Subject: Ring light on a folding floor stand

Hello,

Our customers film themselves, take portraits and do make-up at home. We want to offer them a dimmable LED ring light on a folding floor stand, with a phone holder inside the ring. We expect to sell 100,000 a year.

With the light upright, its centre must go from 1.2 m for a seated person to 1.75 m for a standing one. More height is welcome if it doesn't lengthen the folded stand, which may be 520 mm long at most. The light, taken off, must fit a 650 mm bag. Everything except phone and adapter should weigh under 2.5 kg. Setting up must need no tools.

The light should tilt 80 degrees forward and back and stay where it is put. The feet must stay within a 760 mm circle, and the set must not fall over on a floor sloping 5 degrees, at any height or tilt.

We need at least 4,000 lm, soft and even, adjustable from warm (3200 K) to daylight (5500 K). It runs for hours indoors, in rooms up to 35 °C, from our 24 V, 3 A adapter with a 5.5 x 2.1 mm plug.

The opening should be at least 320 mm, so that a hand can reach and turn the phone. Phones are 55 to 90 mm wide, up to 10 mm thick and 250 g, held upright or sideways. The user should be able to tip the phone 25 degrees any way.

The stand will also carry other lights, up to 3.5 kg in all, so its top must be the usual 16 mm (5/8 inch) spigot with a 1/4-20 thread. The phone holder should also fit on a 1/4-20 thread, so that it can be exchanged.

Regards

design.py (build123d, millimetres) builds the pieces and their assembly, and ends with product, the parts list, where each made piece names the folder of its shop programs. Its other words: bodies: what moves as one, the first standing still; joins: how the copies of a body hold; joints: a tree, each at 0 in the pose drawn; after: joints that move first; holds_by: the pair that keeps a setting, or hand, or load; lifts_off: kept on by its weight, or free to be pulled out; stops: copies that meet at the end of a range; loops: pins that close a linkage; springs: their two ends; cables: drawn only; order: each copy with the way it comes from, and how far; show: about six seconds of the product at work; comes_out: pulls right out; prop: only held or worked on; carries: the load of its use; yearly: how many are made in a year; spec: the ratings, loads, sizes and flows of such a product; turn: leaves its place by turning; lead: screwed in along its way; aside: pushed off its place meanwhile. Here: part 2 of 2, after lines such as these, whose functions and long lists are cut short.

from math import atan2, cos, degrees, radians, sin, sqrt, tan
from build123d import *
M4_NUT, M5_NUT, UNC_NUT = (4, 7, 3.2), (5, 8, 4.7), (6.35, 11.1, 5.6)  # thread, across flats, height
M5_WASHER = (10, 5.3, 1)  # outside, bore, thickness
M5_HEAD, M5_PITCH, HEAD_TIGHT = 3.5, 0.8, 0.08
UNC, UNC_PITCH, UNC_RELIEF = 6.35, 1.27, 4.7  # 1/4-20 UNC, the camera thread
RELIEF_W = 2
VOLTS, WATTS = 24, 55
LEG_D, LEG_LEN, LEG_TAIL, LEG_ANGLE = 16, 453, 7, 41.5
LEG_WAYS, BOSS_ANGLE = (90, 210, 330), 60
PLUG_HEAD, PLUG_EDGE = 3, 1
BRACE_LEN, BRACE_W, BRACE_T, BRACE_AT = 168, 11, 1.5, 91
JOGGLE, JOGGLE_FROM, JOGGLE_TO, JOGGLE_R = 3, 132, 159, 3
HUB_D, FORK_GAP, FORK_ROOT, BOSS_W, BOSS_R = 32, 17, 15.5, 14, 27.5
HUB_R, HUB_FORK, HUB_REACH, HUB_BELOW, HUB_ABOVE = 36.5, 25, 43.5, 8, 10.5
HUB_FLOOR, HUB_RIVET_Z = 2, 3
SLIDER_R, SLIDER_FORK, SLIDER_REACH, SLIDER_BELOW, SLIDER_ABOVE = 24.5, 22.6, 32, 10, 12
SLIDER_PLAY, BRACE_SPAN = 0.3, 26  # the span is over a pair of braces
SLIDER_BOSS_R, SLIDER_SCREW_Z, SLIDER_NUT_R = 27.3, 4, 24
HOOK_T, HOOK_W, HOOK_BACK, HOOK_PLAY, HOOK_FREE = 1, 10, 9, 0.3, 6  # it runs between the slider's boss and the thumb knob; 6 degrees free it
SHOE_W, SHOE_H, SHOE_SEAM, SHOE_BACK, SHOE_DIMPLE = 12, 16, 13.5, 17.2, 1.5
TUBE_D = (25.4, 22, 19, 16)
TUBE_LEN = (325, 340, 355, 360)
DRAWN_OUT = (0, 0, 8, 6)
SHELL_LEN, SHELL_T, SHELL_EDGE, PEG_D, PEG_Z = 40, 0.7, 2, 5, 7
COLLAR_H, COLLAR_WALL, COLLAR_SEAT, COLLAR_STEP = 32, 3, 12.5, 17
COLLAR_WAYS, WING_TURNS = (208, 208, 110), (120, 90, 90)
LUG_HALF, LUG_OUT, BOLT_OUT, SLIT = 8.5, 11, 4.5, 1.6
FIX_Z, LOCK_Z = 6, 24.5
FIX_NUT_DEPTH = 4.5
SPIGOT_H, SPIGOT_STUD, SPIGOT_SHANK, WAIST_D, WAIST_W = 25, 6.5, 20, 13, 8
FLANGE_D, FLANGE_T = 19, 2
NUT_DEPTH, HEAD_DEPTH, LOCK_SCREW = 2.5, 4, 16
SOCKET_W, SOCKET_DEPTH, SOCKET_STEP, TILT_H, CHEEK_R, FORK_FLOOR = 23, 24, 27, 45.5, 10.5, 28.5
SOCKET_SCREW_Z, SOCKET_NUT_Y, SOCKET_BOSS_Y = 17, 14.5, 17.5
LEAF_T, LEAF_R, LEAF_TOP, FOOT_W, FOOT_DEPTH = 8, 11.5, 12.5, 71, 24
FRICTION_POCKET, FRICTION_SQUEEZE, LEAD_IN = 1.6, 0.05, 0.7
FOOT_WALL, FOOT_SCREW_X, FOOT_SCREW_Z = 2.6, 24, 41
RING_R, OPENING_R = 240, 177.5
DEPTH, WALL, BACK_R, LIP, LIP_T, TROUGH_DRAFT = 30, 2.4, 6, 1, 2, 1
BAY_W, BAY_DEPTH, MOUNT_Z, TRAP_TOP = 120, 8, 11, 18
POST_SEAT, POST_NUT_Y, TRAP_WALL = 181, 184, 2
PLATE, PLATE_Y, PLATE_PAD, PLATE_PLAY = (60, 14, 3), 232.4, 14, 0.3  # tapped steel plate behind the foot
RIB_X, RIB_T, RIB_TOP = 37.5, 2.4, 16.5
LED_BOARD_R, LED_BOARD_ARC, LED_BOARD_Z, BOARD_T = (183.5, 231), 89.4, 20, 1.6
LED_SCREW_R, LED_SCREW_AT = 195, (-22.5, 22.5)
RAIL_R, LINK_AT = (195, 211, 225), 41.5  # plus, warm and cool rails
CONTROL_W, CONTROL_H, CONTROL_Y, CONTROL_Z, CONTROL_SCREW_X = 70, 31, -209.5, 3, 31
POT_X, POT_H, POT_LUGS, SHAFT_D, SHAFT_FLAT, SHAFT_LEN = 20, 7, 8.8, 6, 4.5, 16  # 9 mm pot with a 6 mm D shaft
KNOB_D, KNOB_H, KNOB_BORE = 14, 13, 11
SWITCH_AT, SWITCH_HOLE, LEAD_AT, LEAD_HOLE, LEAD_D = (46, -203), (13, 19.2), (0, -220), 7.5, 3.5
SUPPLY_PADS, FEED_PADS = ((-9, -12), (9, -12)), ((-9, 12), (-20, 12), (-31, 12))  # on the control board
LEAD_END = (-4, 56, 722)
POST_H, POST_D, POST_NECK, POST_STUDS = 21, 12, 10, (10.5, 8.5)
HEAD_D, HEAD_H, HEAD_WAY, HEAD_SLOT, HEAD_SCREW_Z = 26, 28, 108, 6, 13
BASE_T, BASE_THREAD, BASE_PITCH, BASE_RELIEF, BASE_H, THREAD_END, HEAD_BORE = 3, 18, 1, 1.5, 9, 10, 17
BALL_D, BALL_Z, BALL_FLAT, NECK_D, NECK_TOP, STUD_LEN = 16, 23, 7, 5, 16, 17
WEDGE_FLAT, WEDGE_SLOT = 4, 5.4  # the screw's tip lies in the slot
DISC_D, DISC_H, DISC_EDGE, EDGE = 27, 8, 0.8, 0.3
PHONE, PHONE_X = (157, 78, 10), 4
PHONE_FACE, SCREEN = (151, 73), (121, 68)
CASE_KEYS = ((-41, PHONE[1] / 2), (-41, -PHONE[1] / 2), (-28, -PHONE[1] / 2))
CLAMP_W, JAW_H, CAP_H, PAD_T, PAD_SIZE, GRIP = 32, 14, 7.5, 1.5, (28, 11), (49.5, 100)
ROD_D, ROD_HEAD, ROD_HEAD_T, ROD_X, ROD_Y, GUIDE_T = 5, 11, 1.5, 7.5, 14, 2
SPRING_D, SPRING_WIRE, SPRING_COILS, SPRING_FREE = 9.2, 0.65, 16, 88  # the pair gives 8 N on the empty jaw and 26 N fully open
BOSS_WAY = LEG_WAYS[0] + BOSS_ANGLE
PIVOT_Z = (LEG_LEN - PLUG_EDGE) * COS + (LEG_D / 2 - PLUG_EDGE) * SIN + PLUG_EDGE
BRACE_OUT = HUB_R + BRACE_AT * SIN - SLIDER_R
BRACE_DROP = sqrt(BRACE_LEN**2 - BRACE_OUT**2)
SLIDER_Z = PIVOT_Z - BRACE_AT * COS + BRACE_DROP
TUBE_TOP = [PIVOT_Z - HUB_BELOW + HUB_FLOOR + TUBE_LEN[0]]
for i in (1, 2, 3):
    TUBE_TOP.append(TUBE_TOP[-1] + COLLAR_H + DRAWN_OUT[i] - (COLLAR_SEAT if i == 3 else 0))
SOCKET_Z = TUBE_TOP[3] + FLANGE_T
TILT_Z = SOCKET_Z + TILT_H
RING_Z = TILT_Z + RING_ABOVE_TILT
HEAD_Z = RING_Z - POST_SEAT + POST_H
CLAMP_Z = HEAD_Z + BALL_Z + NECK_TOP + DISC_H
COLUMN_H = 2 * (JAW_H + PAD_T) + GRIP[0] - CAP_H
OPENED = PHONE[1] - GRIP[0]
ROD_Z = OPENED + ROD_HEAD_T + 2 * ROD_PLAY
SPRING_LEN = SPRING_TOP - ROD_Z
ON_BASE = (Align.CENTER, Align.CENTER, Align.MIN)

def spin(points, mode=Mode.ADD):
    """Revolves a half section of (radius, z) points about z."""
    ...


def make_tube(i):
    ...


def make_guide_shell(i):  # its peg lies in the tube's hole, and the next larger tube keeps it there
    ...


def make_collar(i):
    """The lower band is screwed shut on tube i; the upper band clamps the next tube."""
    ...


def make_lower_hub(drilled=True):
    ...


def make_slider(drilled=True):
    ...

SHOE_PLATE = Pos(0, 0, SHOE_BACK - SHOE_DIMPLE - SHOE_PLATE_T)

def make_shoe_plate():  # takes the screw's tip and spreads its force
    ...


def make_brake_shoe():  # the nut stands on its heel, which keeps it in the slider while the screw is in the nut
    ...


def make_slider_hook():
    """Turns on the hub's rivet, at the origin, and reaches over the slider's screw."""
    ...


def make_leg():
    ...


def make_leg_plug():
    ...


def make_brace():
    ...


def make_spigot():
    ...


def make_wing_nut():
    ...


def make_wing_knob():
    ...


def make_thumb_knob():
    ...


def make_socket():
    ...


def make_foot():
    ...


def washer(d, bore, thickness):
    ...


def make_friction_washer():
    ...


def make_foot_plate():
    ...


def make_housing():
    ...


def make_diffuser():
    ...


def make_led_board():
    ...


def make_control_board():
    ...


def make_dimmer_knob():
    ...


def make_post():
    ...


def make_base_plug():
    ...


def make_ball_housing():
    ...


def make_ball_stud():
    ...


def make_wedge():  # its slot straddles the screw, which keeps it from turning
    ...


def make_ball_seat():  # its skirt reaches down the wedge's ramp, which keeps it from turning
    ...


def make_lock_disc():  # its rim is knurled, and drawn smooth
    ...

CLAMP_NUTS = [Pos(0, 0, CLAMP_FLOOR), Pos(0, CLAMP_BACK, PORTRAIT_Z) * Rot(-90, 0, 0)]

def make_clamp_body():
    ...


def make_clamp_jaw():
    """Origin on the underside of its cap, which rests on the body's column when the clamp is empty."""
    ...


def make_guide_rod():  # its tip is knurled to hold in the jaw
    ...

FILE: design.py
def make_spring():
    with BuildPart() as spring:
        Cylinder(SPRING_D / 2, SPRING_LEN, align=ON_BASE)
        Hole(SPRING_D / 2 - SPRING_WIRE)
    return spring.part


def make_pad():
    with BuildPart() as pad:
        with BuildSketch():
            RectangleRounded(*PAD_SIZE, 1)
        extrude(amount=PAD_T)
    return pad.part

# ---------------------------------------------------------------- bought parts
def nut(d, flats, high):
    with BuildPart() as part:
        with BuildSketch():
            RegularPolygon(flats / 2, 6, major_radius=False)
            Circle(d / 2, mode=Mode.SUBTRACT)
        extrude(amount=high)
    return part.part


def bolt(length):
    with BuildPart() as part:
        with BuildSketch():
            RegularPolygon(M5_NUT[1] / 2, 6, major_radius=False)
        extrude(amount=M5_HEAD)
        spin([(0, 0), (0, -length), (1.9, -length), (2.5, 0.6 - length), (2.5, 0)])
    return part.part


def screw(d, length, head, high):
    with BuildPart() as part:
        spin([(0, -length), (d / 2 - 0.4, -length), (d / 2, 0.5 - length), (d / 2, 0), (head / 2, 0), (head / 2, high), (0, high)])
        fillet(part.edges().sort_by(Axis.Z)[-1], high / 2)
        with Locations((0, 0, high)):
            for way in (0, 90):
                Box(d, d / 5, high, rotation=(0, 0, way), mode=Mode.SUBTRACT)
    return part.part


def rivet(grip):
    with BuildPart() as part:
        with BuildSketch(Plane.XZ):
            with BuildLine():
                RadiusArc((0, 2.4), (3.5, 0), 3.76)
                Polyline((3.5, 0), (2, 0), (2, -grip), (3.5, -grip))
                RadiusArc((3.5, -grip), (0, -grip - 2.4), 3.76)
                Line((0, -grip - 2.4), (0, 2.4))
            make_face()
        revolve(axis=Axis.Z)
    return part.part


def make_pot():
    with BuildPart() as pot:
        Box(10, 12, POT_H, align=ON_BASE)
        with Locations((0, 0, POT_H)):
            Hole(SHAFT_D / 2 + 0.03, 4)
    return pot.part


def make_pot_shaft():
    with BuildPart() as shaft:
        with Locations((0, 0, -4)):
            Cylinder(SHAFT_D / 2, SHAFT_LEN + 4, align=ON_BASE)
        with Locations((0, SHAFT_D / 2 - SHAFT_FLAT, 4)):
            Box(SHAFT_D, SHAFT_D, SHAFT_LEN, align=(Align.CENTER, Align.MAX, Align.MIN), mode=Mode.SUBTRACT)
    return shaft.part


def make_switch():
    with BuildPart() as switch:
        Box(21, 15, 2, align=ON_BASE)
        with BuildSketch(Plane.XZ):
            Polygon((-9.5, 0), (-9.5, -WALL), (-10, -WALL), (-9.5, -8), (-9.5, -11), (9.5, -11), (9.5, -8), (10, -WALL), (9.5, -WALL), (9.5, 0), align=None)
        extrude(amount=6.35, both=True)
        with BuildSketch(Plane.XZ):
            Polygon((-8, 2), (8, 2), (8, 5), (0, 3.2), (-8, 3), align=None)
        extrude(amount=5, both=True)
        with Locations((0, 0, -14)), GridLocations(7, 0, 2, 1):
            Box(0.8, 4.8, 6)
    return switch.part


def make_strain_relief():
    r = LEAD_HOLE / 2
    with BuildPart() as bush:
        spin([(LEAD_D / 2, 3), (4.5, 3), (5, 0), (r, 0), (r, -WALL), (r + 0.5, -WALL), (r - 0.3, -6), (LEAD_D / 2, -6)])
    return bush.part


def make_dc_socket():
    with BuildPart() as socket:
        spin([(0, 0), (2.8, 0), (3.5, -11), (5, -13), (5, -36), (2.8, -36), (2.8, -26), (1, -26), (1, -35), (0, -35)])
    return socket.part


def make_phone_case():
    with BuildPart() as case:
        with BuildSketch():
            RectangleRounded(*PHONE[:2], 11)
        extrude(amount=PHONE[2] / 2, both=True)
        fillet(case.edges().filter_by(Axis.Z, reverse=True), 1.5)
        with BuildSketch(), Locations(*CASE_KEYS):
            RectangleRounded(10, 1.6, 0.7)
        extrude(amount=1.5, both=True)
        with BuildSketch(Plane.XY.offset(-3.5)):
            RectangleRounded(*PHONE_FACE, 8.5)
        extrude(amount=PHONE[2], mode=Mode.SUBTRACT)
    return case.part


def make_phone():
    with BuildPart() as phone:
        with BuildSketch(Plane.XY.offset(-3.5)):
            RectangleRounded(*PHONE_FACE, 8.5)
        extrude(amount=8)
        with BuildSketch(Plane.XY.offset(4.5)):
            Rectangle(*SCREEN)
            with Locations((68, 0)):
                Circle(5.5)
                Circle(4.8, mode=Mode.SUBTRACT)
            with Locations((-68, 0)):
                SlotOverall(13, 1.5, rotation=90)
            with Locations((-68, -13), (-72, 0)):
                Circle(1.1)
        extrude(amount=-1, mode=Mode.SUBTRACT)
    return phone.part


def make_screen():
    with BuildPart() as screen, Locations((0, 0, 4)):
        Box(*SCREEN, 1)
    return screen.part


# ---------------------------------------------------------------- places
RADIAL, ACROSS = Rot(0, 90, 0), Rot(90, 0, 0)  # turn z to +x, and to -y
LEGS = [Rot(0, 0, a) * Pos(HUB_R, 0, PIVOT_Z) * Rot(0, 180 - LEG_ANGLE, 0) for a in LEG_WAYS]
BRACES = [Rot(0, 0, a) * Pos(SLIDER_R, 0, SLIDER_Z) * Rot(0, degrees(atan2(BRACE_DROP, BRACE_OUT)), 0) for a in LEG_WAYS]
TUBES = [Pos(0, 0, top - length) * Rot(0, 0, BOSS_WAY) for top, length in zip(TUBE_TOP, TUBE_LEN)]
COLLARS = [Pos(0, 0, top - COLLAR_SEAT) * Rot(0, 0, a) for top, a in zip(TUBE_TOP, COLLAR_WAYS)]
FIXES = [c * Pos(d / 2 + BOLT_OUT, 0, FIX_Z) * ACROSS for c, d in zip(COLLARS, TUBE_D)]
LOCKS = [c * Pos(d / 2 + BOLT_OUT, 0, LOCK_Z) * ACROSS for c, d in zip(COLLARS, TUBE_D)]
TILT = Pos(0, 0, TILT_Z) * Rot(0, -90, 0)
WING_NUTS = [p * Pos(0, 0, LUG_HALF) * Rot(0, 0, a) for p, a in zip(LOCKS, WING_TURNS)] + [TILT * Pos(0, 0, SOCKET_W / 2 + M5_WASHER[2]) * Rot(0, 0, 90)]
HOOK = Pos(0, 0, PIVOT_Z + HUB_RIVET_Z) * Rot(0, 0, BOSS_WAY) * RADIAL * Pos(0, 0, BOSS_R - 0.05) * Rot(0, 0, 90)
BRAKE = Pos(0, 0, SLIDER_Z + SLIDER_SCREW_Z) * Rot(0, 0, BOSS_WAY) * RADIAL
THUMB = BRAKE * Pos(0, 0, SHOE_BACK - SHOE_DIMPLE + LOCK_SCREW) * Rot(0, 0, 90)
CATCH = Pos(0, 0, SOCKET_Z + SOCKET_SCREW_Z) * Rot(0, 0, 90) * RADIAL
HEAD = Pos(0, 0, HEAD_Z) * Rot(0, 0, HEAD_WAY)
WING_SCREWS = [CATCH * Pos(0, 0, WAIST_D / 2 + LOCK_SCREW) * Rot(0, 0, 105),
               HEAD * Pos(0, 0, HEAD_SCREW_Z) * RADIAL * Pos(0, 0, WEDGE_FLAT + LOCK_SCREW) * Rot(0, 0, 145)]
LAMP = Pos(0, MOUNT_Z, RING_Z) * ACROSS
QUARTERS = [LAMP * Rot(0, 0, a) for a in (-45, 45, 135, 225)]
CONTROL = LAMP * Pos(0, CONTROL_Y, CONTROL_Z + BOARD_T) * Rot(0, 180, 0)
POTS = [CONTROL * Pos(x, 0, BOARD_T) for x in (-POT_X, POT_X)]
SWITCH = LAMP * Pos(*SWITCH_AT, -BAY_DEPTH) * Rot(0, 180, 90)
RELIEF = LAMP * Pos(*LEAD_AT, -BAY_DEPTH) * Rot(0, 180, 0)
CLAMP = Pos(0, 0, CLAMP_Z)
HELD = CLAMP * Pos(PHONE_X, 0, JAW_H + PAD_T + PHONE[1] / 2) * ACROSS
RODS = [CLAMP * Pos(x, ROD_Y, ROD_Z) for x in (-ROD_X, ROD_X)]
FLIP = Rot(180, 0, 0)

if __name__ == "__main__":
    leg, plug, brace, wing_nut, wing_screw = make_leg(), make_leg_plug(), make_brace(), make_wing_nut(), make_wing_knob()
    diffuser, led_board, pad, friction = make_diffuser(), make_led_board(), make_pad(), make_friction_washer()
    shells = {i: make_guide_shell(i) for i in (1, 2, 3)}
    m4_nut, m5_nut, unc_nut, lock_screw, tapper = nut(*M4_NUT), nut(*M5_NUT), nut(*UNC_NUT), bolt(LOCK_SCREW), screw(2.9, 9.5, 5.5, 2.4)
    assembly = Compound(children=[
        TUBES[0] * make_tube(0),  # Outer tube-1
        TUBES[1] * make_tube(1),  # Second tube-1
        TUBES[2] * make_tube(2),  # Third tube-1
        TUBES[3] * make_tube(3),  # Top tube-1
        *[TUBES[1] * Rot(0, 0, a) * shells[1] for a in (0, 180)],  # Large guide shell
        *[TUBES[2] * Rot(0, 0, a) * shells[2] for a in (0, 180)],  # Middle guide shell
        *[TUBES[3] * Rot(0, 0, a) * shells[3] for a in (0, 180)],  # Small guide shell
        COLLARS[0] * make_collar(0),  # Lower collar-1
        COLLARS[1] * make_collar(1),  # Middle collar-1
        COLLARS[2] * make_collar(2),  # Top collar-1
        *[p * Pos(0, 0, LUG_HALF) * screw(4, 16, 7, 4) for p in FIXES],  # Collar screw
        *[p * Pos(0, 0, FIX_NUT_DEPTH - M4_NUT[2] - LUG_HALF) * Rot(0, 0, 30) * m4_nut for p in FIXES],  # Collar nut
        *[p * Pos(0, 0, M5_HEAD - LUG_HALF) * Rot(0, 0, 30) * FLIP * bolt(25) for p in LOCKS],  # Collar bolt
        *[p * wing_nut for p in WING_NUTS],  # Wing nut
        *[p * Pos(0, 0, NUT_DEPTH) * m5_nut for p in WING_NUTS],  # Wing insert
        Pos(0, 0, TUBE_TOP[3]) * make_spigot(),  # Spigot-1
        Pos(0, 0, PIVOT_Z) * Rot(0, 0, LEG_WAYS[0]) * make_lower_hub(),  # Lower hub-1
        HOOK * make_slider_hook(),  # Slider hook-1
        HOOK * Pos(0, 0, HOOK_T) * rivet(HOOK_T + BOSS_R + FORK_ROOT),  # Hub rivet-1
        Pos(0, 0, SLIDER_Z) * Rot(0, 0, LEG_WAYS[0]) * make_slider(),  # Slider-1
        BRAKE * make_brake_shoe(),  # Brake shoe-1
        BRAKE * SHOE_PLATE * make_shoe_plate(),  # Shoe plate-1
        BRAKE * Pos(0, 0, SLIDER_NUT_R - M5_NUT[2]) * m5_nut,  # Trapped nut-1
        THUMB * Pos(0, 0, -NUT_DEPTH) * make_thumb_knob(),  # Thumb knob-1
        THUMB * lock_screw,  # Lock screw-1
        *[p * leg for p in LEGS],  # Leg
        *[p * Pos(0, 0, LEG_LEN - PLUG_HEAD) * plug for p in LEGS],  # Leg plug
        *[p * ACROSS * Pos(0, 0, HUB_FORK / 2) * rivet(HUB_FORK) for p in LEGS],  # Leg rivet

        *[p * Rot(a, 0, 0) * Pos(0, 0, (BRACE_SPAN - BRACE_T) / 2) * brace for p in BRACES for a in (90, -90)],  # Brace
        *[p * ACROSS * Pos(0, 0, BRACE_SPAN / 2) * rivet(BRACE_SPAN) for p in BRACES],  # Slider rivet
        *[p * ACROSS * Pos(BRACE_LEN, 0, BRACE_SPAN / 2 - JOGGLE) * rivet(BRACE_SPAN - 2 * JOGGLE) for p in BRACES],  # Brace rivet
        Pos(0, 0, SOCKET_Z) * make_socket(),  # Socket-1
        CATCH * Pos(0, 0, SOCKET_NUT_Y - M5_NUT[2]) * m5_nut,  # Trapped nut-2
        *[p * Pos(0, 0, -HEAD_DEPTH) * wing_screw for p in WING_SCREWS],  # Wing knob
        *[p * lock_screw for p in WING_SCREWS],  # Lock screw
        TILT * Pos(0, 0, M5_HEAD - SOCKET_W / 2) * Rot(0, 0, 90) * FLIP * bolt(30),  # Tilt bolt-1
        TILT * Pos(0, 0, SOCKET_W / 2) * washer(*M5_WASHER),  # Tilt washer-1
        Pos(0, 0, TILT_Z) * make_foot(),  # Foot-1
        *[TILT * Rot(a, 0, 90) * Pos(0, 0, LEAF_T / 2 - FRICTION_POCKET) * friction for a in (0, 180)],  # Friction washer
        *[Pos(x, 0, TILT_Z + FOOT_SCREW_Z) * FLIP * screw(4, 12, 8, 3.1) for x in (-FOOT_SCREW_X, FOOT_SCREW_X)],  # Foot screw
        Pos(0, 0, RING_Z - PLATE_Y) * make_foot_plate(),  # Foot plate-1
        LAMP * make_housing(),  # Housing-1
        *[p * Pos(0, 0, DEPTH) * diffuser for p in QUARTERS],  # Diffuser
        *[p * Pos(0, 0, LED_BOARD_Z) * led_board for p in QUARTERS],  # LED board

        *[p * Rot(0, 0, a) * Pos(LED_SCREW_R, 0, LED_BOARD_Z + BOARD_T) * tapper for p in QUARTERS for a in LED_SCREW_AT],  # Board screw
        CONTROL * make_control_board(),  # Control board-1
        *[CONTROL * Pos(x, 0, 0) * FLIP * tapper for x in (-CONTROL_SCREW_X, CONTROL_SCREW_X)],  # Board screw
        *[p * make_pot() for p in POTS],  # Potentiometer
        *[p * Pos(0, 0, POT_H) * make_pot_shaft() for p in POTS],  # Potentiometer shaft
        *[p * Pos(0, 0, POT_H + SHAFT_LEN - KNOB_BORE) * make_dimmer_knob() for p in POTS],  # Dimmer knob
        SWITCH * make_switch(),  # Rocker switch-1
        RELIEF * make_strain_relief(),  # Strain relief-1
        Pos(LEAD_END) * make_dc_socket(),  # DC socket-1
        Pos(0, 0, RING_Z - POST_SEAT) * make_post(),  # Post-1
        Pos(0, 0, RING_Z - POST_NUT_Y - UNC_NUT[2]) * Rot(0, 0, 90) * unc_nut,  # Camera nut-1
        HEAD * make_base_plug(),  # Base plug-1
        HEAD * make_ball_housing(),  # Ball housing-1
        HEAD * make_wedge(),  # Wedge-1
        HEAD * make_ball_seat(),  # Ball seat-1
        Pos(0, 0, HEAD_Z + BALL_Z) * make_ball_stud(),  # Ball stud-1
        Pos(0, 0, CLAMP_Z - DISC_H) * make_lock_disc(),  # Lock disc-1
        CLAMP * make_clamp_body(),  # Clamp body-1
        *[CLAMP * p * unc_nut for p in CLAMP_NUTS],  # Camera nut
        CLAMP * Pos(0, 0, COLUMN_H + OPENED) * make_clamp_jaw(),  # Clamp jaw-1
        *[p * make_guide_rod() for p in RODS],  # Guide rod
        *[p * make_spring() for p in RODS],  # Spring
        *[CLAMP * Pos(0, 0, z) * pad for z in (JAW_H, JAW_H + PAD_T + PHONE[1])],  # Pad
        HELD * make_phone_case(),  # Phone case-1
        HELD * make_phone(),  # Phone-1
        HELD * make_screen(),  # Phone screen-1
    ])


# ---------------------------------------------------------------- product
def point(place, *xyz):
    return list((place * Pos(*xyz)).position)


def way(place, *xyz):
    return list((place * Pos(*xyz)).position - place.position)


def copies(name, *numbers):
    return [f"{name}-{n}" for n in numbers or (1,)]


def made(name, material, finish, **more):
    return {name: {"folder": name.lower().replace(" ", "_"), "material": material, "finish": finish, **more}}


def camera_thread(male, z0, z1):
    return {"male": male, "d": UNC, "pitch": UNC_PITCH, "from": [0, 0, z0], "to": [0, 0, z1]}


def turning(name, on, place, **more):
    return {"name": name, "type": "hinge", "on": on, "moves": name, "at": point(place, 0, 0, 0), "axis": way(place, 0, 0, 1), **more}


def lock(name, on, place):  # it can be run right off its thread; the range is the turn that frees the setting
    return {**turning(name, on, place), "type": "screw", "pitch": M5_PITCH, "range": [0, 360]}


def wire(finish, *stations, d=1.4):
    return {"d": d, "finish": finish, "through": [["lamp", point(p, *at), way(p, *along)] for p, at, along in stations]}


def put(names, direction, travel, **more):
    return {"put": [names] if isinstance(names, str) else names, "from": list(direction), "travel": travel, **more}


def group(name, *steps):
    return {"group": name, "steps": list(steps)}


def over(name, insert, knob, direction):
    return group(name, {"put": [insert]}, put(knob, direction, 20))


UP, DOWN, FRONT, BACK = (0, 0, 1), (0, 0, -1), (0, -1, 0), (0, 1, 0)
TUBE_NAMES, COLLAR_NAMES = ("Outer tube", "Second tube", "Third tube", "Top tube"), ("Lower collar", "Middle collar", "Top collar")
SHELL_NAMES, SECTIONS = ("Large guide shell", "Middle guide shell", "Small guide shell"), ("frame", "second", "third", "top")
LIFT = [TUBE_TOP[i] - (TUBE_TOP[i + 1] - TUBE_LEN[i + 1] + SHELL_LEN) for i in range(3)]
LEG_RANGE, TILT_RANGE = (-11.8, 139), 109
SOCKET_FREE = 1080  # three turns draw the screw clear of the spigot's waist
SIDEWAYS = {"ball lock": 360, "ball.turn": 90}
WIRE_COLOURS = ("red rubber", "yellow rubber", "white rubber")
LINKS = [[q * Rot(0, 0, a) * Pos(0, 0, LED_BOARD_Z) for a in (-LINK_AT, LINK_AT)] for q in QUARTERS]
SPLICE = (RELIEF, (0, 0, -16), DOWN)

product = {
    "name": "18-inch LED ring light with stand and phone holder",
    "yearly": 100000,
    "pieces": {
        **{k: v for name in (*TUBE_NAMES, "Leg") for k, v in made(name, "mild steel S235", "black paint").items()},
        **{k: v for name in (*COLLAR_NAMES, "Lower hub", "Slider", "Wing nut", "Wing knob", "Thumb knob", "Socket", "Foot")
           for k, v in made(name, "PA6-GF30", "black plastic").items()},
        **{k: v for name in SHELL_NAMES for k, v in made(name, "PP", "black plastic").items()},
        **{k: v for name in ("Housing", "Dimmer knob", "Clamp body", "Clamp jaw") for k, v in made(name, "ABS", "black plastic").items()},
        **made("Leg plug", "TPE", "black rubber"),
        **made("Brake shoe", "TPU", "black rubber"),  # 55 Shore D
        **made("Shoe plate", "steel DC01", "steel"),
        **made("Foot plate", "steel DC01", "zinc steel",
               threads=[{"male": False, "d": M4_NUT[0], "pitch": 0.7, "from": [x, 0, 0], "to": [x, 0, PLATE[2]]} for x in (-FOOT_SCREW_X, FOOT_SCREW_X)]),
        **made("Brace", "steel DC01", "black paint"),
        **made("Slider hook", "spring steel", "blackened steel"),
        **made("Spigot", "aluminium 6061-T6", "aluminium", threads=[camera_thread(True, FLANGE_T + SPIGOT_H + RELIEF_W, FLANGE_T + SPIGOT_H + SPIGOT_STUD)]),
        **made("Diffuser", "PC", "#f4f4f4 frosted clear"),
        **made("LED board", "FR4", "white plastic"),
        **made("Control board", "FR4", "green plastic"),
        **made("Post", "free-cutting steel 11SMnPb30", "nickel",
               threads=[camera_thread(True, -RELIEF_W, -POST_STUDS[0]), camera_thread(True, POST_H + RELIEF_W, POST_H + POST_STUDS[1])]),
        **made("Base plug", "aluminium 6061-T6", "black anodised", threads=[
            camera_thread(False, 0, BASE_H), {"male": True, "d": BASE_THREAD, "pitch": BASE_PITCH, "from": [0, 0, BASE_T + BASE_RELIEF], "to": [0, 0, BASE_H]}]),
        **made("Ball housing", "aluminium 6061-T6", "black anodised",
               threads=[{"male": False, "d": BASE_THREAD, "pitch": BASE_PITCH, "from": [0, 0, BASE_T], "to": [0, 0, THREAD_END]}]),
        **made("Wedge", "zinc", "zinc"),
        **made("Ball seat", "PA6", "black plastic"),
        **made("Ball stud", "free-cutting steel 11SMnPb30", "nickel", threads=[camera_thread(True, NECK_TOP, NECK_TOP + STUD_LEN)]),
        **made("Lock disc", "aluminium 6061-T6", "black anodised", threads=[camera_thread(False, 0, DISC_H)]),
        **made("Guide rod", "cold-heading steel C10C", "zinc steel"),
        **made("Spring", "spring steel", "blackened steel"),
        **made("Pad", "rubber", "black rubber"),
        **made("Friction washer", "rubber", "black rubber"),  # 90 Shore A
        "Collar screw": {"bought": "ISO4762 M4x16", "finish": "zinc steel"}, "Collar nut": {"bought": "ISO4032 M4"}, "Collar bolt": {"bought": "ISO4017 M5x25"},
        "Wing insert": {"bought": "ISO4032 M5"}, "Trapped nut": {"bought": "ISO4032 M5"}, "Lock screw": {"bought": "ISO4017 M5x16"},
        "Tilt bolt": {"bought": "ISO4017 M5x30"}, "Foot screw": {"bought": "ISO7045 M4x12"},
        "Tilt washer": {"bought": "ISO7089 M5"},
        # Rivets are named as set, by their grip. They are semi-tubular, bought 2.5 longer and rolled to a stop, so the joints turn; drawn solid
        "Hub rivet": {"bought": "RIVET 4x44"}, "Leg rivet": {"bought": "RIVET 4x25"}, "Slider rivet": {"bought": "RIVET 4x26"},
        "Brace rivet": {"bought": "RIVET 4x20"}, "Board screw": {"bought": "TAPPING 2.9x9.5"}, "Rocker switch": {"bought": "SWITCH rocker"},
        "Camera nut": {"bought": "hexagon nut 1/4-20 UNC", "material": "steel", "finish": "zinc steel", "grams": 3,
                       "threads": [camera_thread(False, 0, UNC_NUT[2])]},
        "Potentiometer": {"bought": "9 mm rotary potentiometer 10k, 6 mm D shaft", "finish": "green plastic", "grams": 2},
        "Potentiometer shaft": {"bought": "9 mm rotary potentiometer 10k, 6 mm D shaft", "finish": "black plastic", "grams": 1},
        "Strain relief": {"bought": "strain relief bush (cord grip grommet) for 3.5 mm cable", "material": "PA6", "finish": "black plastic", "grams": 1},
        "DC socket": {"bought": "inline DC socket 5.5 x 2.1, 24 V 3 A, moulded on its lead", "finish": "black plastic", "grams": 5},
        "Phone case": {"bought": "smartphone in its case", "finish": "black plastic", "grams": 25, "prop": True},
        "Phone": {"bought": "smartphone in its case", "finish": "#e4e4e6 plastic", "grams": 160, "prop": True},
        "Phone screen": {"bought": "smartphone in its case", "finish": "black plastic", "grams": 20, "prop": True},
    },
    "bodies": {
        "frame": ["Outer tube-1", "Lower hub-1"],
        "slider": ["Slider-1", "Brake shoe-1", "Shoe plate-1", "Trapped nut-1"],
        "slider lock": ["Thumb knob-1", "Lock screw-1"],
        "hook": ["Slider hook-1"],
        **{f"leg {n}": [f"Leg-{n}", f"Leg plug-{n}"] for n in (1, 2, 3)},
        **{f"brace {n}": [*copies("Brace", 2 * n - 1, 2 * n), f"Slider rivet-{n}", f"Brace rivet-{n}"] for n in (1, 2, 3)},
        **{SECTIONS[i]: [f"{TUBE_NAMES[i]}-1", *copies(SHELL_NAMES[i - 1], 1, 2), f"{COLLAR_NAMES[i]}-1",
                         *[f"Collar {part}-{i + 1}" for part in ("screw", "nut", "bolt")]] for i in (1, 2)},
        "top": ["Top tube-1", *copies(SHELL_NAMES[2], 1, 2), "Spigot-1"],
        **{name: [f"Wing nut-{n}", f"Wing insert-{n}"] for n, name in enumerate(("lock 1", "lock 2", "lock 3", "tilt lock"), 1)},
        "socket": ["Socket-1", "Trapped nut-2", "Tilt bolt-1", "Tilt washer-1"],
        "socket lock": ["Wing knob-1", "Lock screw-2"],
        "lamp": ["Housing-1", "Foot-1", *copies("Friction washer", 1, 2), *copies("Foot screw", 1, 2), "Foot plate-1", *copies("Diffuser", 1, 2, 3, 4),
                 *copies("LED board", 1, 2, 3, 4), *copies("Board screw", *range(1, 11)), "Control board-1", *copies("Potentiometer", 1, 2),
                 "Rocker switch-1", "Strain relief-1", "Post-1", "Camera nut-1", "Base plug-1", "Ball housing-1", "Wedge-1", "Ball seat-1"],
        **{name: [f"Potentiometer shaft-{n}", f"Dimmer knob-{n}"] for n, name in ((1, "brightness"), (2, "colour"))},
        "lead": ["DC socket-1"],
        "ball lock": ["Wing knob-2", "Lock screw-3"],
        "ball": ["Ball stud-1", "Lock disc-1", "Clamp body-1", *copies("Camera nut", 2, 3), "Pad-1", *copies("Spring", 1, 2)],
        "jaw": ["Clamp jaw-1", *copies("Guide rod", 1, 2), "Pad-2"],
        "phone": ["Phone case-1", "Phone-1", "Phone screen-1"],
    },
    "joins": [
        *[[f"{COLLAR_NAMES[i]}-1", f"{TUBE_NAMES[i]}-1", "clamp"] for i in range(3)],
        *[[f"Leg plug-{n}", f"Leg-{n}", "press"] for n in (1, 2, 3)],
        *[[f"Wing nut-{n}", f"Wing insert-{n}", "overmould"] for n in (1, 2, 3, 4)],
        ["Thumb knob-1", "Lock screw-1", "overmould"], ["Wing knob-1", "Lock screw-2", "overmould"], ["Wing knob-2", "Lock screw-3", "overmould"],
        ["Brake shoe-1", "Shoe plate-1", "overmould"], *[["Clamp body-1", name, "overmould"] for name in copies("Camera nut", 2, 3)],
        ["Camera nut-1", "Housing-1", "press"], ["Trapped nut-2", "Socket-1", "press"],
        # The bolts' heads are pushed into hexagon pockets, which stop them turning; their wing nuts keep them there
        *[[f"Collar bolt-{i + 1}", f"{COLLAR_NAMES[i]}-1", "press"] for i in range(3)],
        ["Tilt bolt-1", "Socket-1", "press"], ["Spigot-1", "Top tube-1", "press"],
        *[[name, "Housing-1", "snap"] for name in (*copies("Diffuser", 1, 2, 3, 4), "Rocker switch-1", "Strain relief-1")],
        *[[f"Potentiometer-{n}", "Control board-1", "solder"] for n in (1, 2)],
        *[[f"Dimmer knob-{n}", f"Potentiometer shaft-{n}", "press"] for n in (1, 2)],
        *[[f"Guide rod-{n}", "Clamp jaw-1", "press"] for n in (1, 2)],
        ["Pad-1", "Clamp body-1", "glue"], ["Pad-2", "Clamp jaw-1", "glue"],
        ["Base plug-1", "Ball housing-1", "glue"],  # thread locker
    ],
    "joints": [
        # Upright, the stand tips at 12 degrees, and at 7 at full height. High and flat between two legs it tips at 2. Turning the lamp
        # over a leg and setting the legs 25 degrees wider gives 9, but needs a circle of some 910 mm, so a yoke must cure this
        turning("leg 1", "frame", LEGS[0] * ACROSS, range=list(LEG_RANGE), lifted=True, after={"slider lock": 360, "hook": HOOK_FREE, "socket lock": SOCKET_FREE, "socket.slide": 150}),
        *[turning(f"leg {i + 1}", "frame", LEGS[i] * ACROSS) for i in (1, 2)],
        {"name": "slider", "type": "slide", "on": "frame", "moves": "slider", "at": [0, 0, SLIDER_Z], "axis": UP, "holds_by": ["Brake shoe-1", "Outer tube-1"]},
        *[turning(f"brace {i + 1}", "slider", BRACES[i] * ACROSS) for i in range(3)],
        lock("slider lock", "slider", THUMB),
        # The rivet is rolled snug on the hook, which stays where it is swung
        turning("hook", "frame", HOOK, range=[0, HOOK_FREE], holds_by=["Slider hook-1", "Hub rivet-1"]),
        # A loosened tube also turns in its collar; only its slide is named
        *[{"name": SECTIONS[i + 1], "type": "slide", "on": SECTIONS[i], "moves": SECTIONS[i + 1], "at": [0, 0, TUBE_TOP[i]], "axis": UP,
           "range": [-DRAWN_OUT[i + 1], LIFT[i]], "after": {f"lock {i + 1}": 360}, "holds_by": [f"{COLLAR_NAMES[i]}-1", f"{TUBE_NAMES[i + 1]}-1"]} for i in range(3)],
        *[lock(f"lock {i + 1}", SECTIONS[i], WING_NUTS[i]) for i in range(3)],
        {"name": "socket", "type": "turn-slide", "on": "top", "moves": "socket", "at": [0, 0, SOCKET_Z], "axis": UP,
         "range": {"slide": [0, 150], "turn": [-180, 180]}, "comes_out": True, "lifts_off": True, "after": {"socket lock": SOCKET_FREE}, "holds_by": ["Lock screw-2", "Spigot-1"]},
        {**lock("socket lock", "socket", WING_SCREWS[0]), "range": [0, SOCKET_FREE]},
        turning("lamp", "socket", TILT, range=[-TILT_RANGE, TILT_RANGE], after={"tilt lock": 360}, holds_by=["Friction washer-1", "Socket-1"]),
        lock("tilt lock", "socket", WING_NUTS[3]),
        *[turning(name, "lamp", p, range=[-140, 140]) for name, p in zip(("brightness", "colour"), POTS)],
        # The inline socket hangs free on the lamp's lead
        turning("lead", "socket", Pos(LEAD_END) * RADIAL, range=[-15, 15], slack=True),
        # In the housing's slot the neck drops on to 90 degrees; the range names only the cone that is free all round
        {"name": "ball", "type": "ball", "on": "lamp", "moves": "ball", "at": [0, 0, HEAD_Z + BALL_Z], "axis": UP,
         "range": {"tilt": [-30, 30], "lean": [-30, 30], "turn": [-180, 180]}, "after": {"ball lock": 360}, "holds_by": ["Ball seat-1", "Ball stud-1"]},
        lock("ball lock", "lamp", WING_SCREWS[1]),
        {"name": "jaw", "type": "slide", "on": "ball", "moves": "jaw", "at": point(CLAMP, 0, ROD_Y, COLUMN_H), "axis": UP, "range": [-OPENED, GRIP[1] - PHONE[1]],
         "after": {**SIDEWAYS, "phone": 100}},
        # The phone is lifted out to the front with the jaw pulled up
        {"name": "phone", "type": "slide", "on": "ball", "moves": "phone", "at": point(HELD, 0, 0, 0), "axis": [1, 0, 0], "range": [0, 100],
         "comes_out": True, "after": SIDEWAYS},
    ],
    "stops": [
        {"joint": "leg 1", "at": LEG_RANGE[0], "between": ["Brace-1", "Lower hub-1"]},
        {"joint": "leg 1", "at": LEG_RANGE[1], "between": ["Leg-1", "Slider rivet-1"]},
        *[{"joint": SECTIONS[i + 1], "at": LIFT[i], "between": [f"{SHELL_NAMES[i]}-1", f"{COLLAR_NAMES[i]}-1"]} for i in range(3)],
        *[{"joint": SECTIONS[i + 1], "at": -DRAWN_OUT[i + 1], "between": [f"{upper}-1", f"{COLLAR_NAMES[i]}-1"]} for i, upper in enumerate((*COLLAR_NAMES[1:], "Spigot"))],
        *[{"joint": "lamp", "at": a, "between": ["Foot-1", "Socket-1"]} for a in (-TILT_RANGE, TILT_RANGE)],
        {"joint": "socket.slide", "at": 0, "between": ["Socket-1", "Spigot-1"]},
        {"joint": "jaw", "at": -OPENED, "between": ["Clamp jaw-1", "Clamp body-1"]},
        {"joint": "jaw", "at": GRIP[1] - PHONE[1], "between": ["Guide rod-1", "Clamp body-1"]},
    ],
    "loops": [{"between": [f"brace {i + 1}", f"leg {i + 1}"], "at": point(p, 0, 0, BRACE_AT), "axis": way(p, 0, 1, 0)} for i, p in enumerate(LEGS)],
    "springs": [{"copy": f"Spring-{i + 1}", "from": ["jaw", point(p, 0, 0, 0)], "to": ["ball", point(p, 0, 0, SPRING_LEN)]} for i, p in enumerate(RODS)],

    "cables": [
        {"d": LEAD_D, "finish": "black rubber", "through": [
            ["lamp", point(RELIEF, *SPLICE[1]), BACK], ["lamp", point(RELIEF, 0, 0, 3), BACK], ["lamp", [0, 38, TILT_Z + 30], DOWN],
            ["socket", [-17, 46, TILT_Z - 25], DOWN], ["lead", LEAD_END, DOWN]]},
        wire("red rubber", SPLICE, (LAMP, (RIB_X, -212, RIB_TOP + 1.5), (1, 0, 0)), (SWITCH, (3.5, 0, -17), UP)),
        wire("red rubber", (SWITCH, (-3.5, 0, -17), DOWN), (LAMP, (RIB_X, -203, RIB_TOP + 1.5), (-1, 0, 0)), (CONTROL, (*SUPPLY_PADS[0], 0), UP)),
        wire("black rubber", SPLICE, (CONTROL, (*SUPPLY_PADS[1], 0), UP)),
        *[wire(c, (CONTROL, (*pad, 0), DOWN), (LINKS[0][0], (r, 0, 0), UP)) for c, pad, r in zip(WIRE_COLOURS, FEED_PADS, RAIL_R)],
        *[wire(c, (LINKS[i][1], (r, 0, 0), DOWN), (LINKS[i + 1][0], (r, 0, 0), UP)) for i in range(3) for c, r in zip(WIRE_COLOURS, RAIL_R)],
    ],
    "order": [
        {"put": ["Outer tube-1"]},
        put("Lower hub-1", DOWN, 25), put("Slider hook-1", way(BRAKE, 0, 0, 1), 10), put("Hub rivet-1", way(BRAKE, 0, 0, 1), 50),
        put("Slider-1", UP, 260), over("shoe", "Shoe plate-1", "Brake shoe-1", UP), put("@shoe", UP, 20), put("Trapped nut-1", UP, 20),
        *[step for n, p in enumerate(LEGS, 1) for step in (
            put(f"Leg-{n}", way(p, 0, 0, 1), 30), put(f"Leg plug-{n}", way(p, 0, 0, 1), 15), put(f"Leg rivet-{n}", way(p, 0, -1, 0), 30),
            put(f"Brace-{2 * n - 1}", way(p, 0, -1, 0), 5), put(f"Brace-{2 * n}", way(p, 0, 1, 0), 5),
            put([f"Slider rivet-{n}", f"Brace rivet-{n}"], way(p, 0, -1, 0), 30))],
        over("thumb screw", "Lock screw-1", "Thumb knob-1", way(BRAKE, 0, 0, 1)), put("@thumb screw", way(BRAKE, 0, 0, 1), 20),
        # The spigot is pressed into the bare top tube, which stands on the anvil; the top collar then goes on from the tube's lower end
        *[step for i in range(3) for step in (
            group(SECTIONS[i + 1], {"put": [f"{TUBE_NAMES[i + 1]}-1"]},
                  *([put("Spigot-1", UP, 25), put("Top collar-1", DOWN, 360)] if i == 2 else []),
                  put(f"{SHELL_NAMES[i]}-1", way(TUBES[0], 1, 0, 0), 12), put(f"{SHELL_NAMES[i]}-2", way(TUBES[0], -1, 0, 0), 12)),
            put(f"@{SECTIONS[i + 1]}", UP, 360), *([put(f"{COLLAR_NAMES[i]}-1", UP, 60)] if i < 2 else []),
            put([f"Collar nut-{i + 1}", f"Collar bolt-{i + 1}"], way(LOCKS[i], 0, 0, -1), 30), put(f"Collar screw-{i + 1}", way(LOCKS[i], 0, 0, 1), 25))],
        *[step for i in range(3) for step in (
            over(f"wing nut {i + 1}", f"Wing insert-{i + 1}", f"Wing nut-{i + 1}", way(LOCKS[i], 0, 0, 1)), put(f"@wing nut {i + 1}", way(LOCKS[i], 0, 0, 1), 15))],

        group("lamp", {"put": ["Housing-1"]},
              put(["Foot plate-1", "Camera nut-1"], FRONT, 30), put("Foot-1", DOWN, 10), put(copies("Foot screw", 1, 2), DOWN, 25),
              put("Post-1", UP, 15), put(["Rocker switch-1", "Strain relief-1"], BACK, 20),
              group("controls", {"put": ["Control board-1"]}, *[put([f"Potentiometer-{n}", f"Potentiometer shaft-{n}"], BACK, 5) for n in (1, 2)]),
              put("@controls", FRONT, 55), put(copies("Board screw", 9, 10), FRONT, 35), put(copies("Dimmer knob", 1, 2), BACK, 15),
              put(copies("LED board", 1, 2, 3, 4), FRONT, 15), put(copies("Board screw", *range(1, 9)), FRONT, 20),
              *[put(name, FRONT, 8) for name in copies("Diffuser", 1, 2, 3, 4)],
              put("Friction washer-1", (-1, 0, 0), 5), put("Friction washer-2", (1, 0, 0), 5),
              put("Socket-1", DOWN, 25), put("Trapped nut-2", DOWN, 25), put("Tilt bolt-1", (1, 0, 0), 35), put("Tilt washer-1", (-1, 0, 0), 15),
              over("wing nut 4", "Wing insert-4", "Wing nut-4", (-1, 0, 0)), put("@wing nut 4", (-1, 0, 0), 15)),
        put("@lamp", UP, 40), put("DC socket-1", BACK, 10),
        over("socket screw", "Lock screw-2", "Wing knob-1", BACK), put("@socket screw", BACK, 15),
        group("ball head", {"put": ["Ball housing-1"]}, put("Ball stud-1", DOWN, 60), put("Ball seat-1", DOWN, 20), put("Wedge-1", DOWN, 15),
              over("ball screw", "Lock screw-3", "Wing knob-2", way(HEAD, 1, 0, 0)), put("@ball screw", way(HEAD, 1, 0, 0), 12),
              put("Base plug-1", DOWN, 10), put("Lock disc-1", UP, 20)),
        put("@ball head", UP, 10),
        group("clamp", {"put": copies("Camera nut", 2, 3)}, put("Clamp body-1", UP, 20), put("Pad-1", UP, 5), put(copies("Spring", 1, 2), DOWN, 75),
              put(copies("Guide rod", 1, 2), DOWN, 110), put("Clamp jaw-1", UP, 10), put("Pad-2", DOWN, 5)),
        put("@clamp", UP, 12),
        {"put": ["Phone case-1", "Phone-1", "Phone screen-1"], "path": [[0, 0, 3], [0, -60, 0]],
         "aside": {name: [0, 0, 6] for name in ("Clamp jaw-1", "Pad-2", *copies("Guide rod", 1, 2))}},
    ],
    "show": [
        {"light": True, "seconds": 0.5},
        {"move": {"brightness": 140, "lock 2": 360, "tilt lock": 360, "ball lock": 360}, "seconds": 0.8},
        {"move": {"third": 200}, "seconds": 1.2},
        {"move": {"lamp": -25}, "seconds": 1},
        {"move": {"ball.turn": 30, "colour": -140}, "seconds": 0.8},
        {"move": {"lamp": 0, "ball.turn": 0, "third": 0}, "seconds": 1.3},
        {"move": {"lock 2": 0, "tilt lock": 0, "ball lock": 0}, "seconds": 0.5},
    ],
    "carries": [{"on": ["Spigot-1"], "newtons": 30}],
    "spec": {"volts": VOLTS, "watts": WATTS, "size": [None, None, RING_Z + RING_R],  # fed by a plug-in 24 V 3 A adapter
             "mates": [["Spigot-1", "1/4-20"], ["Ball stud-1", "1/4-20"]]},
}
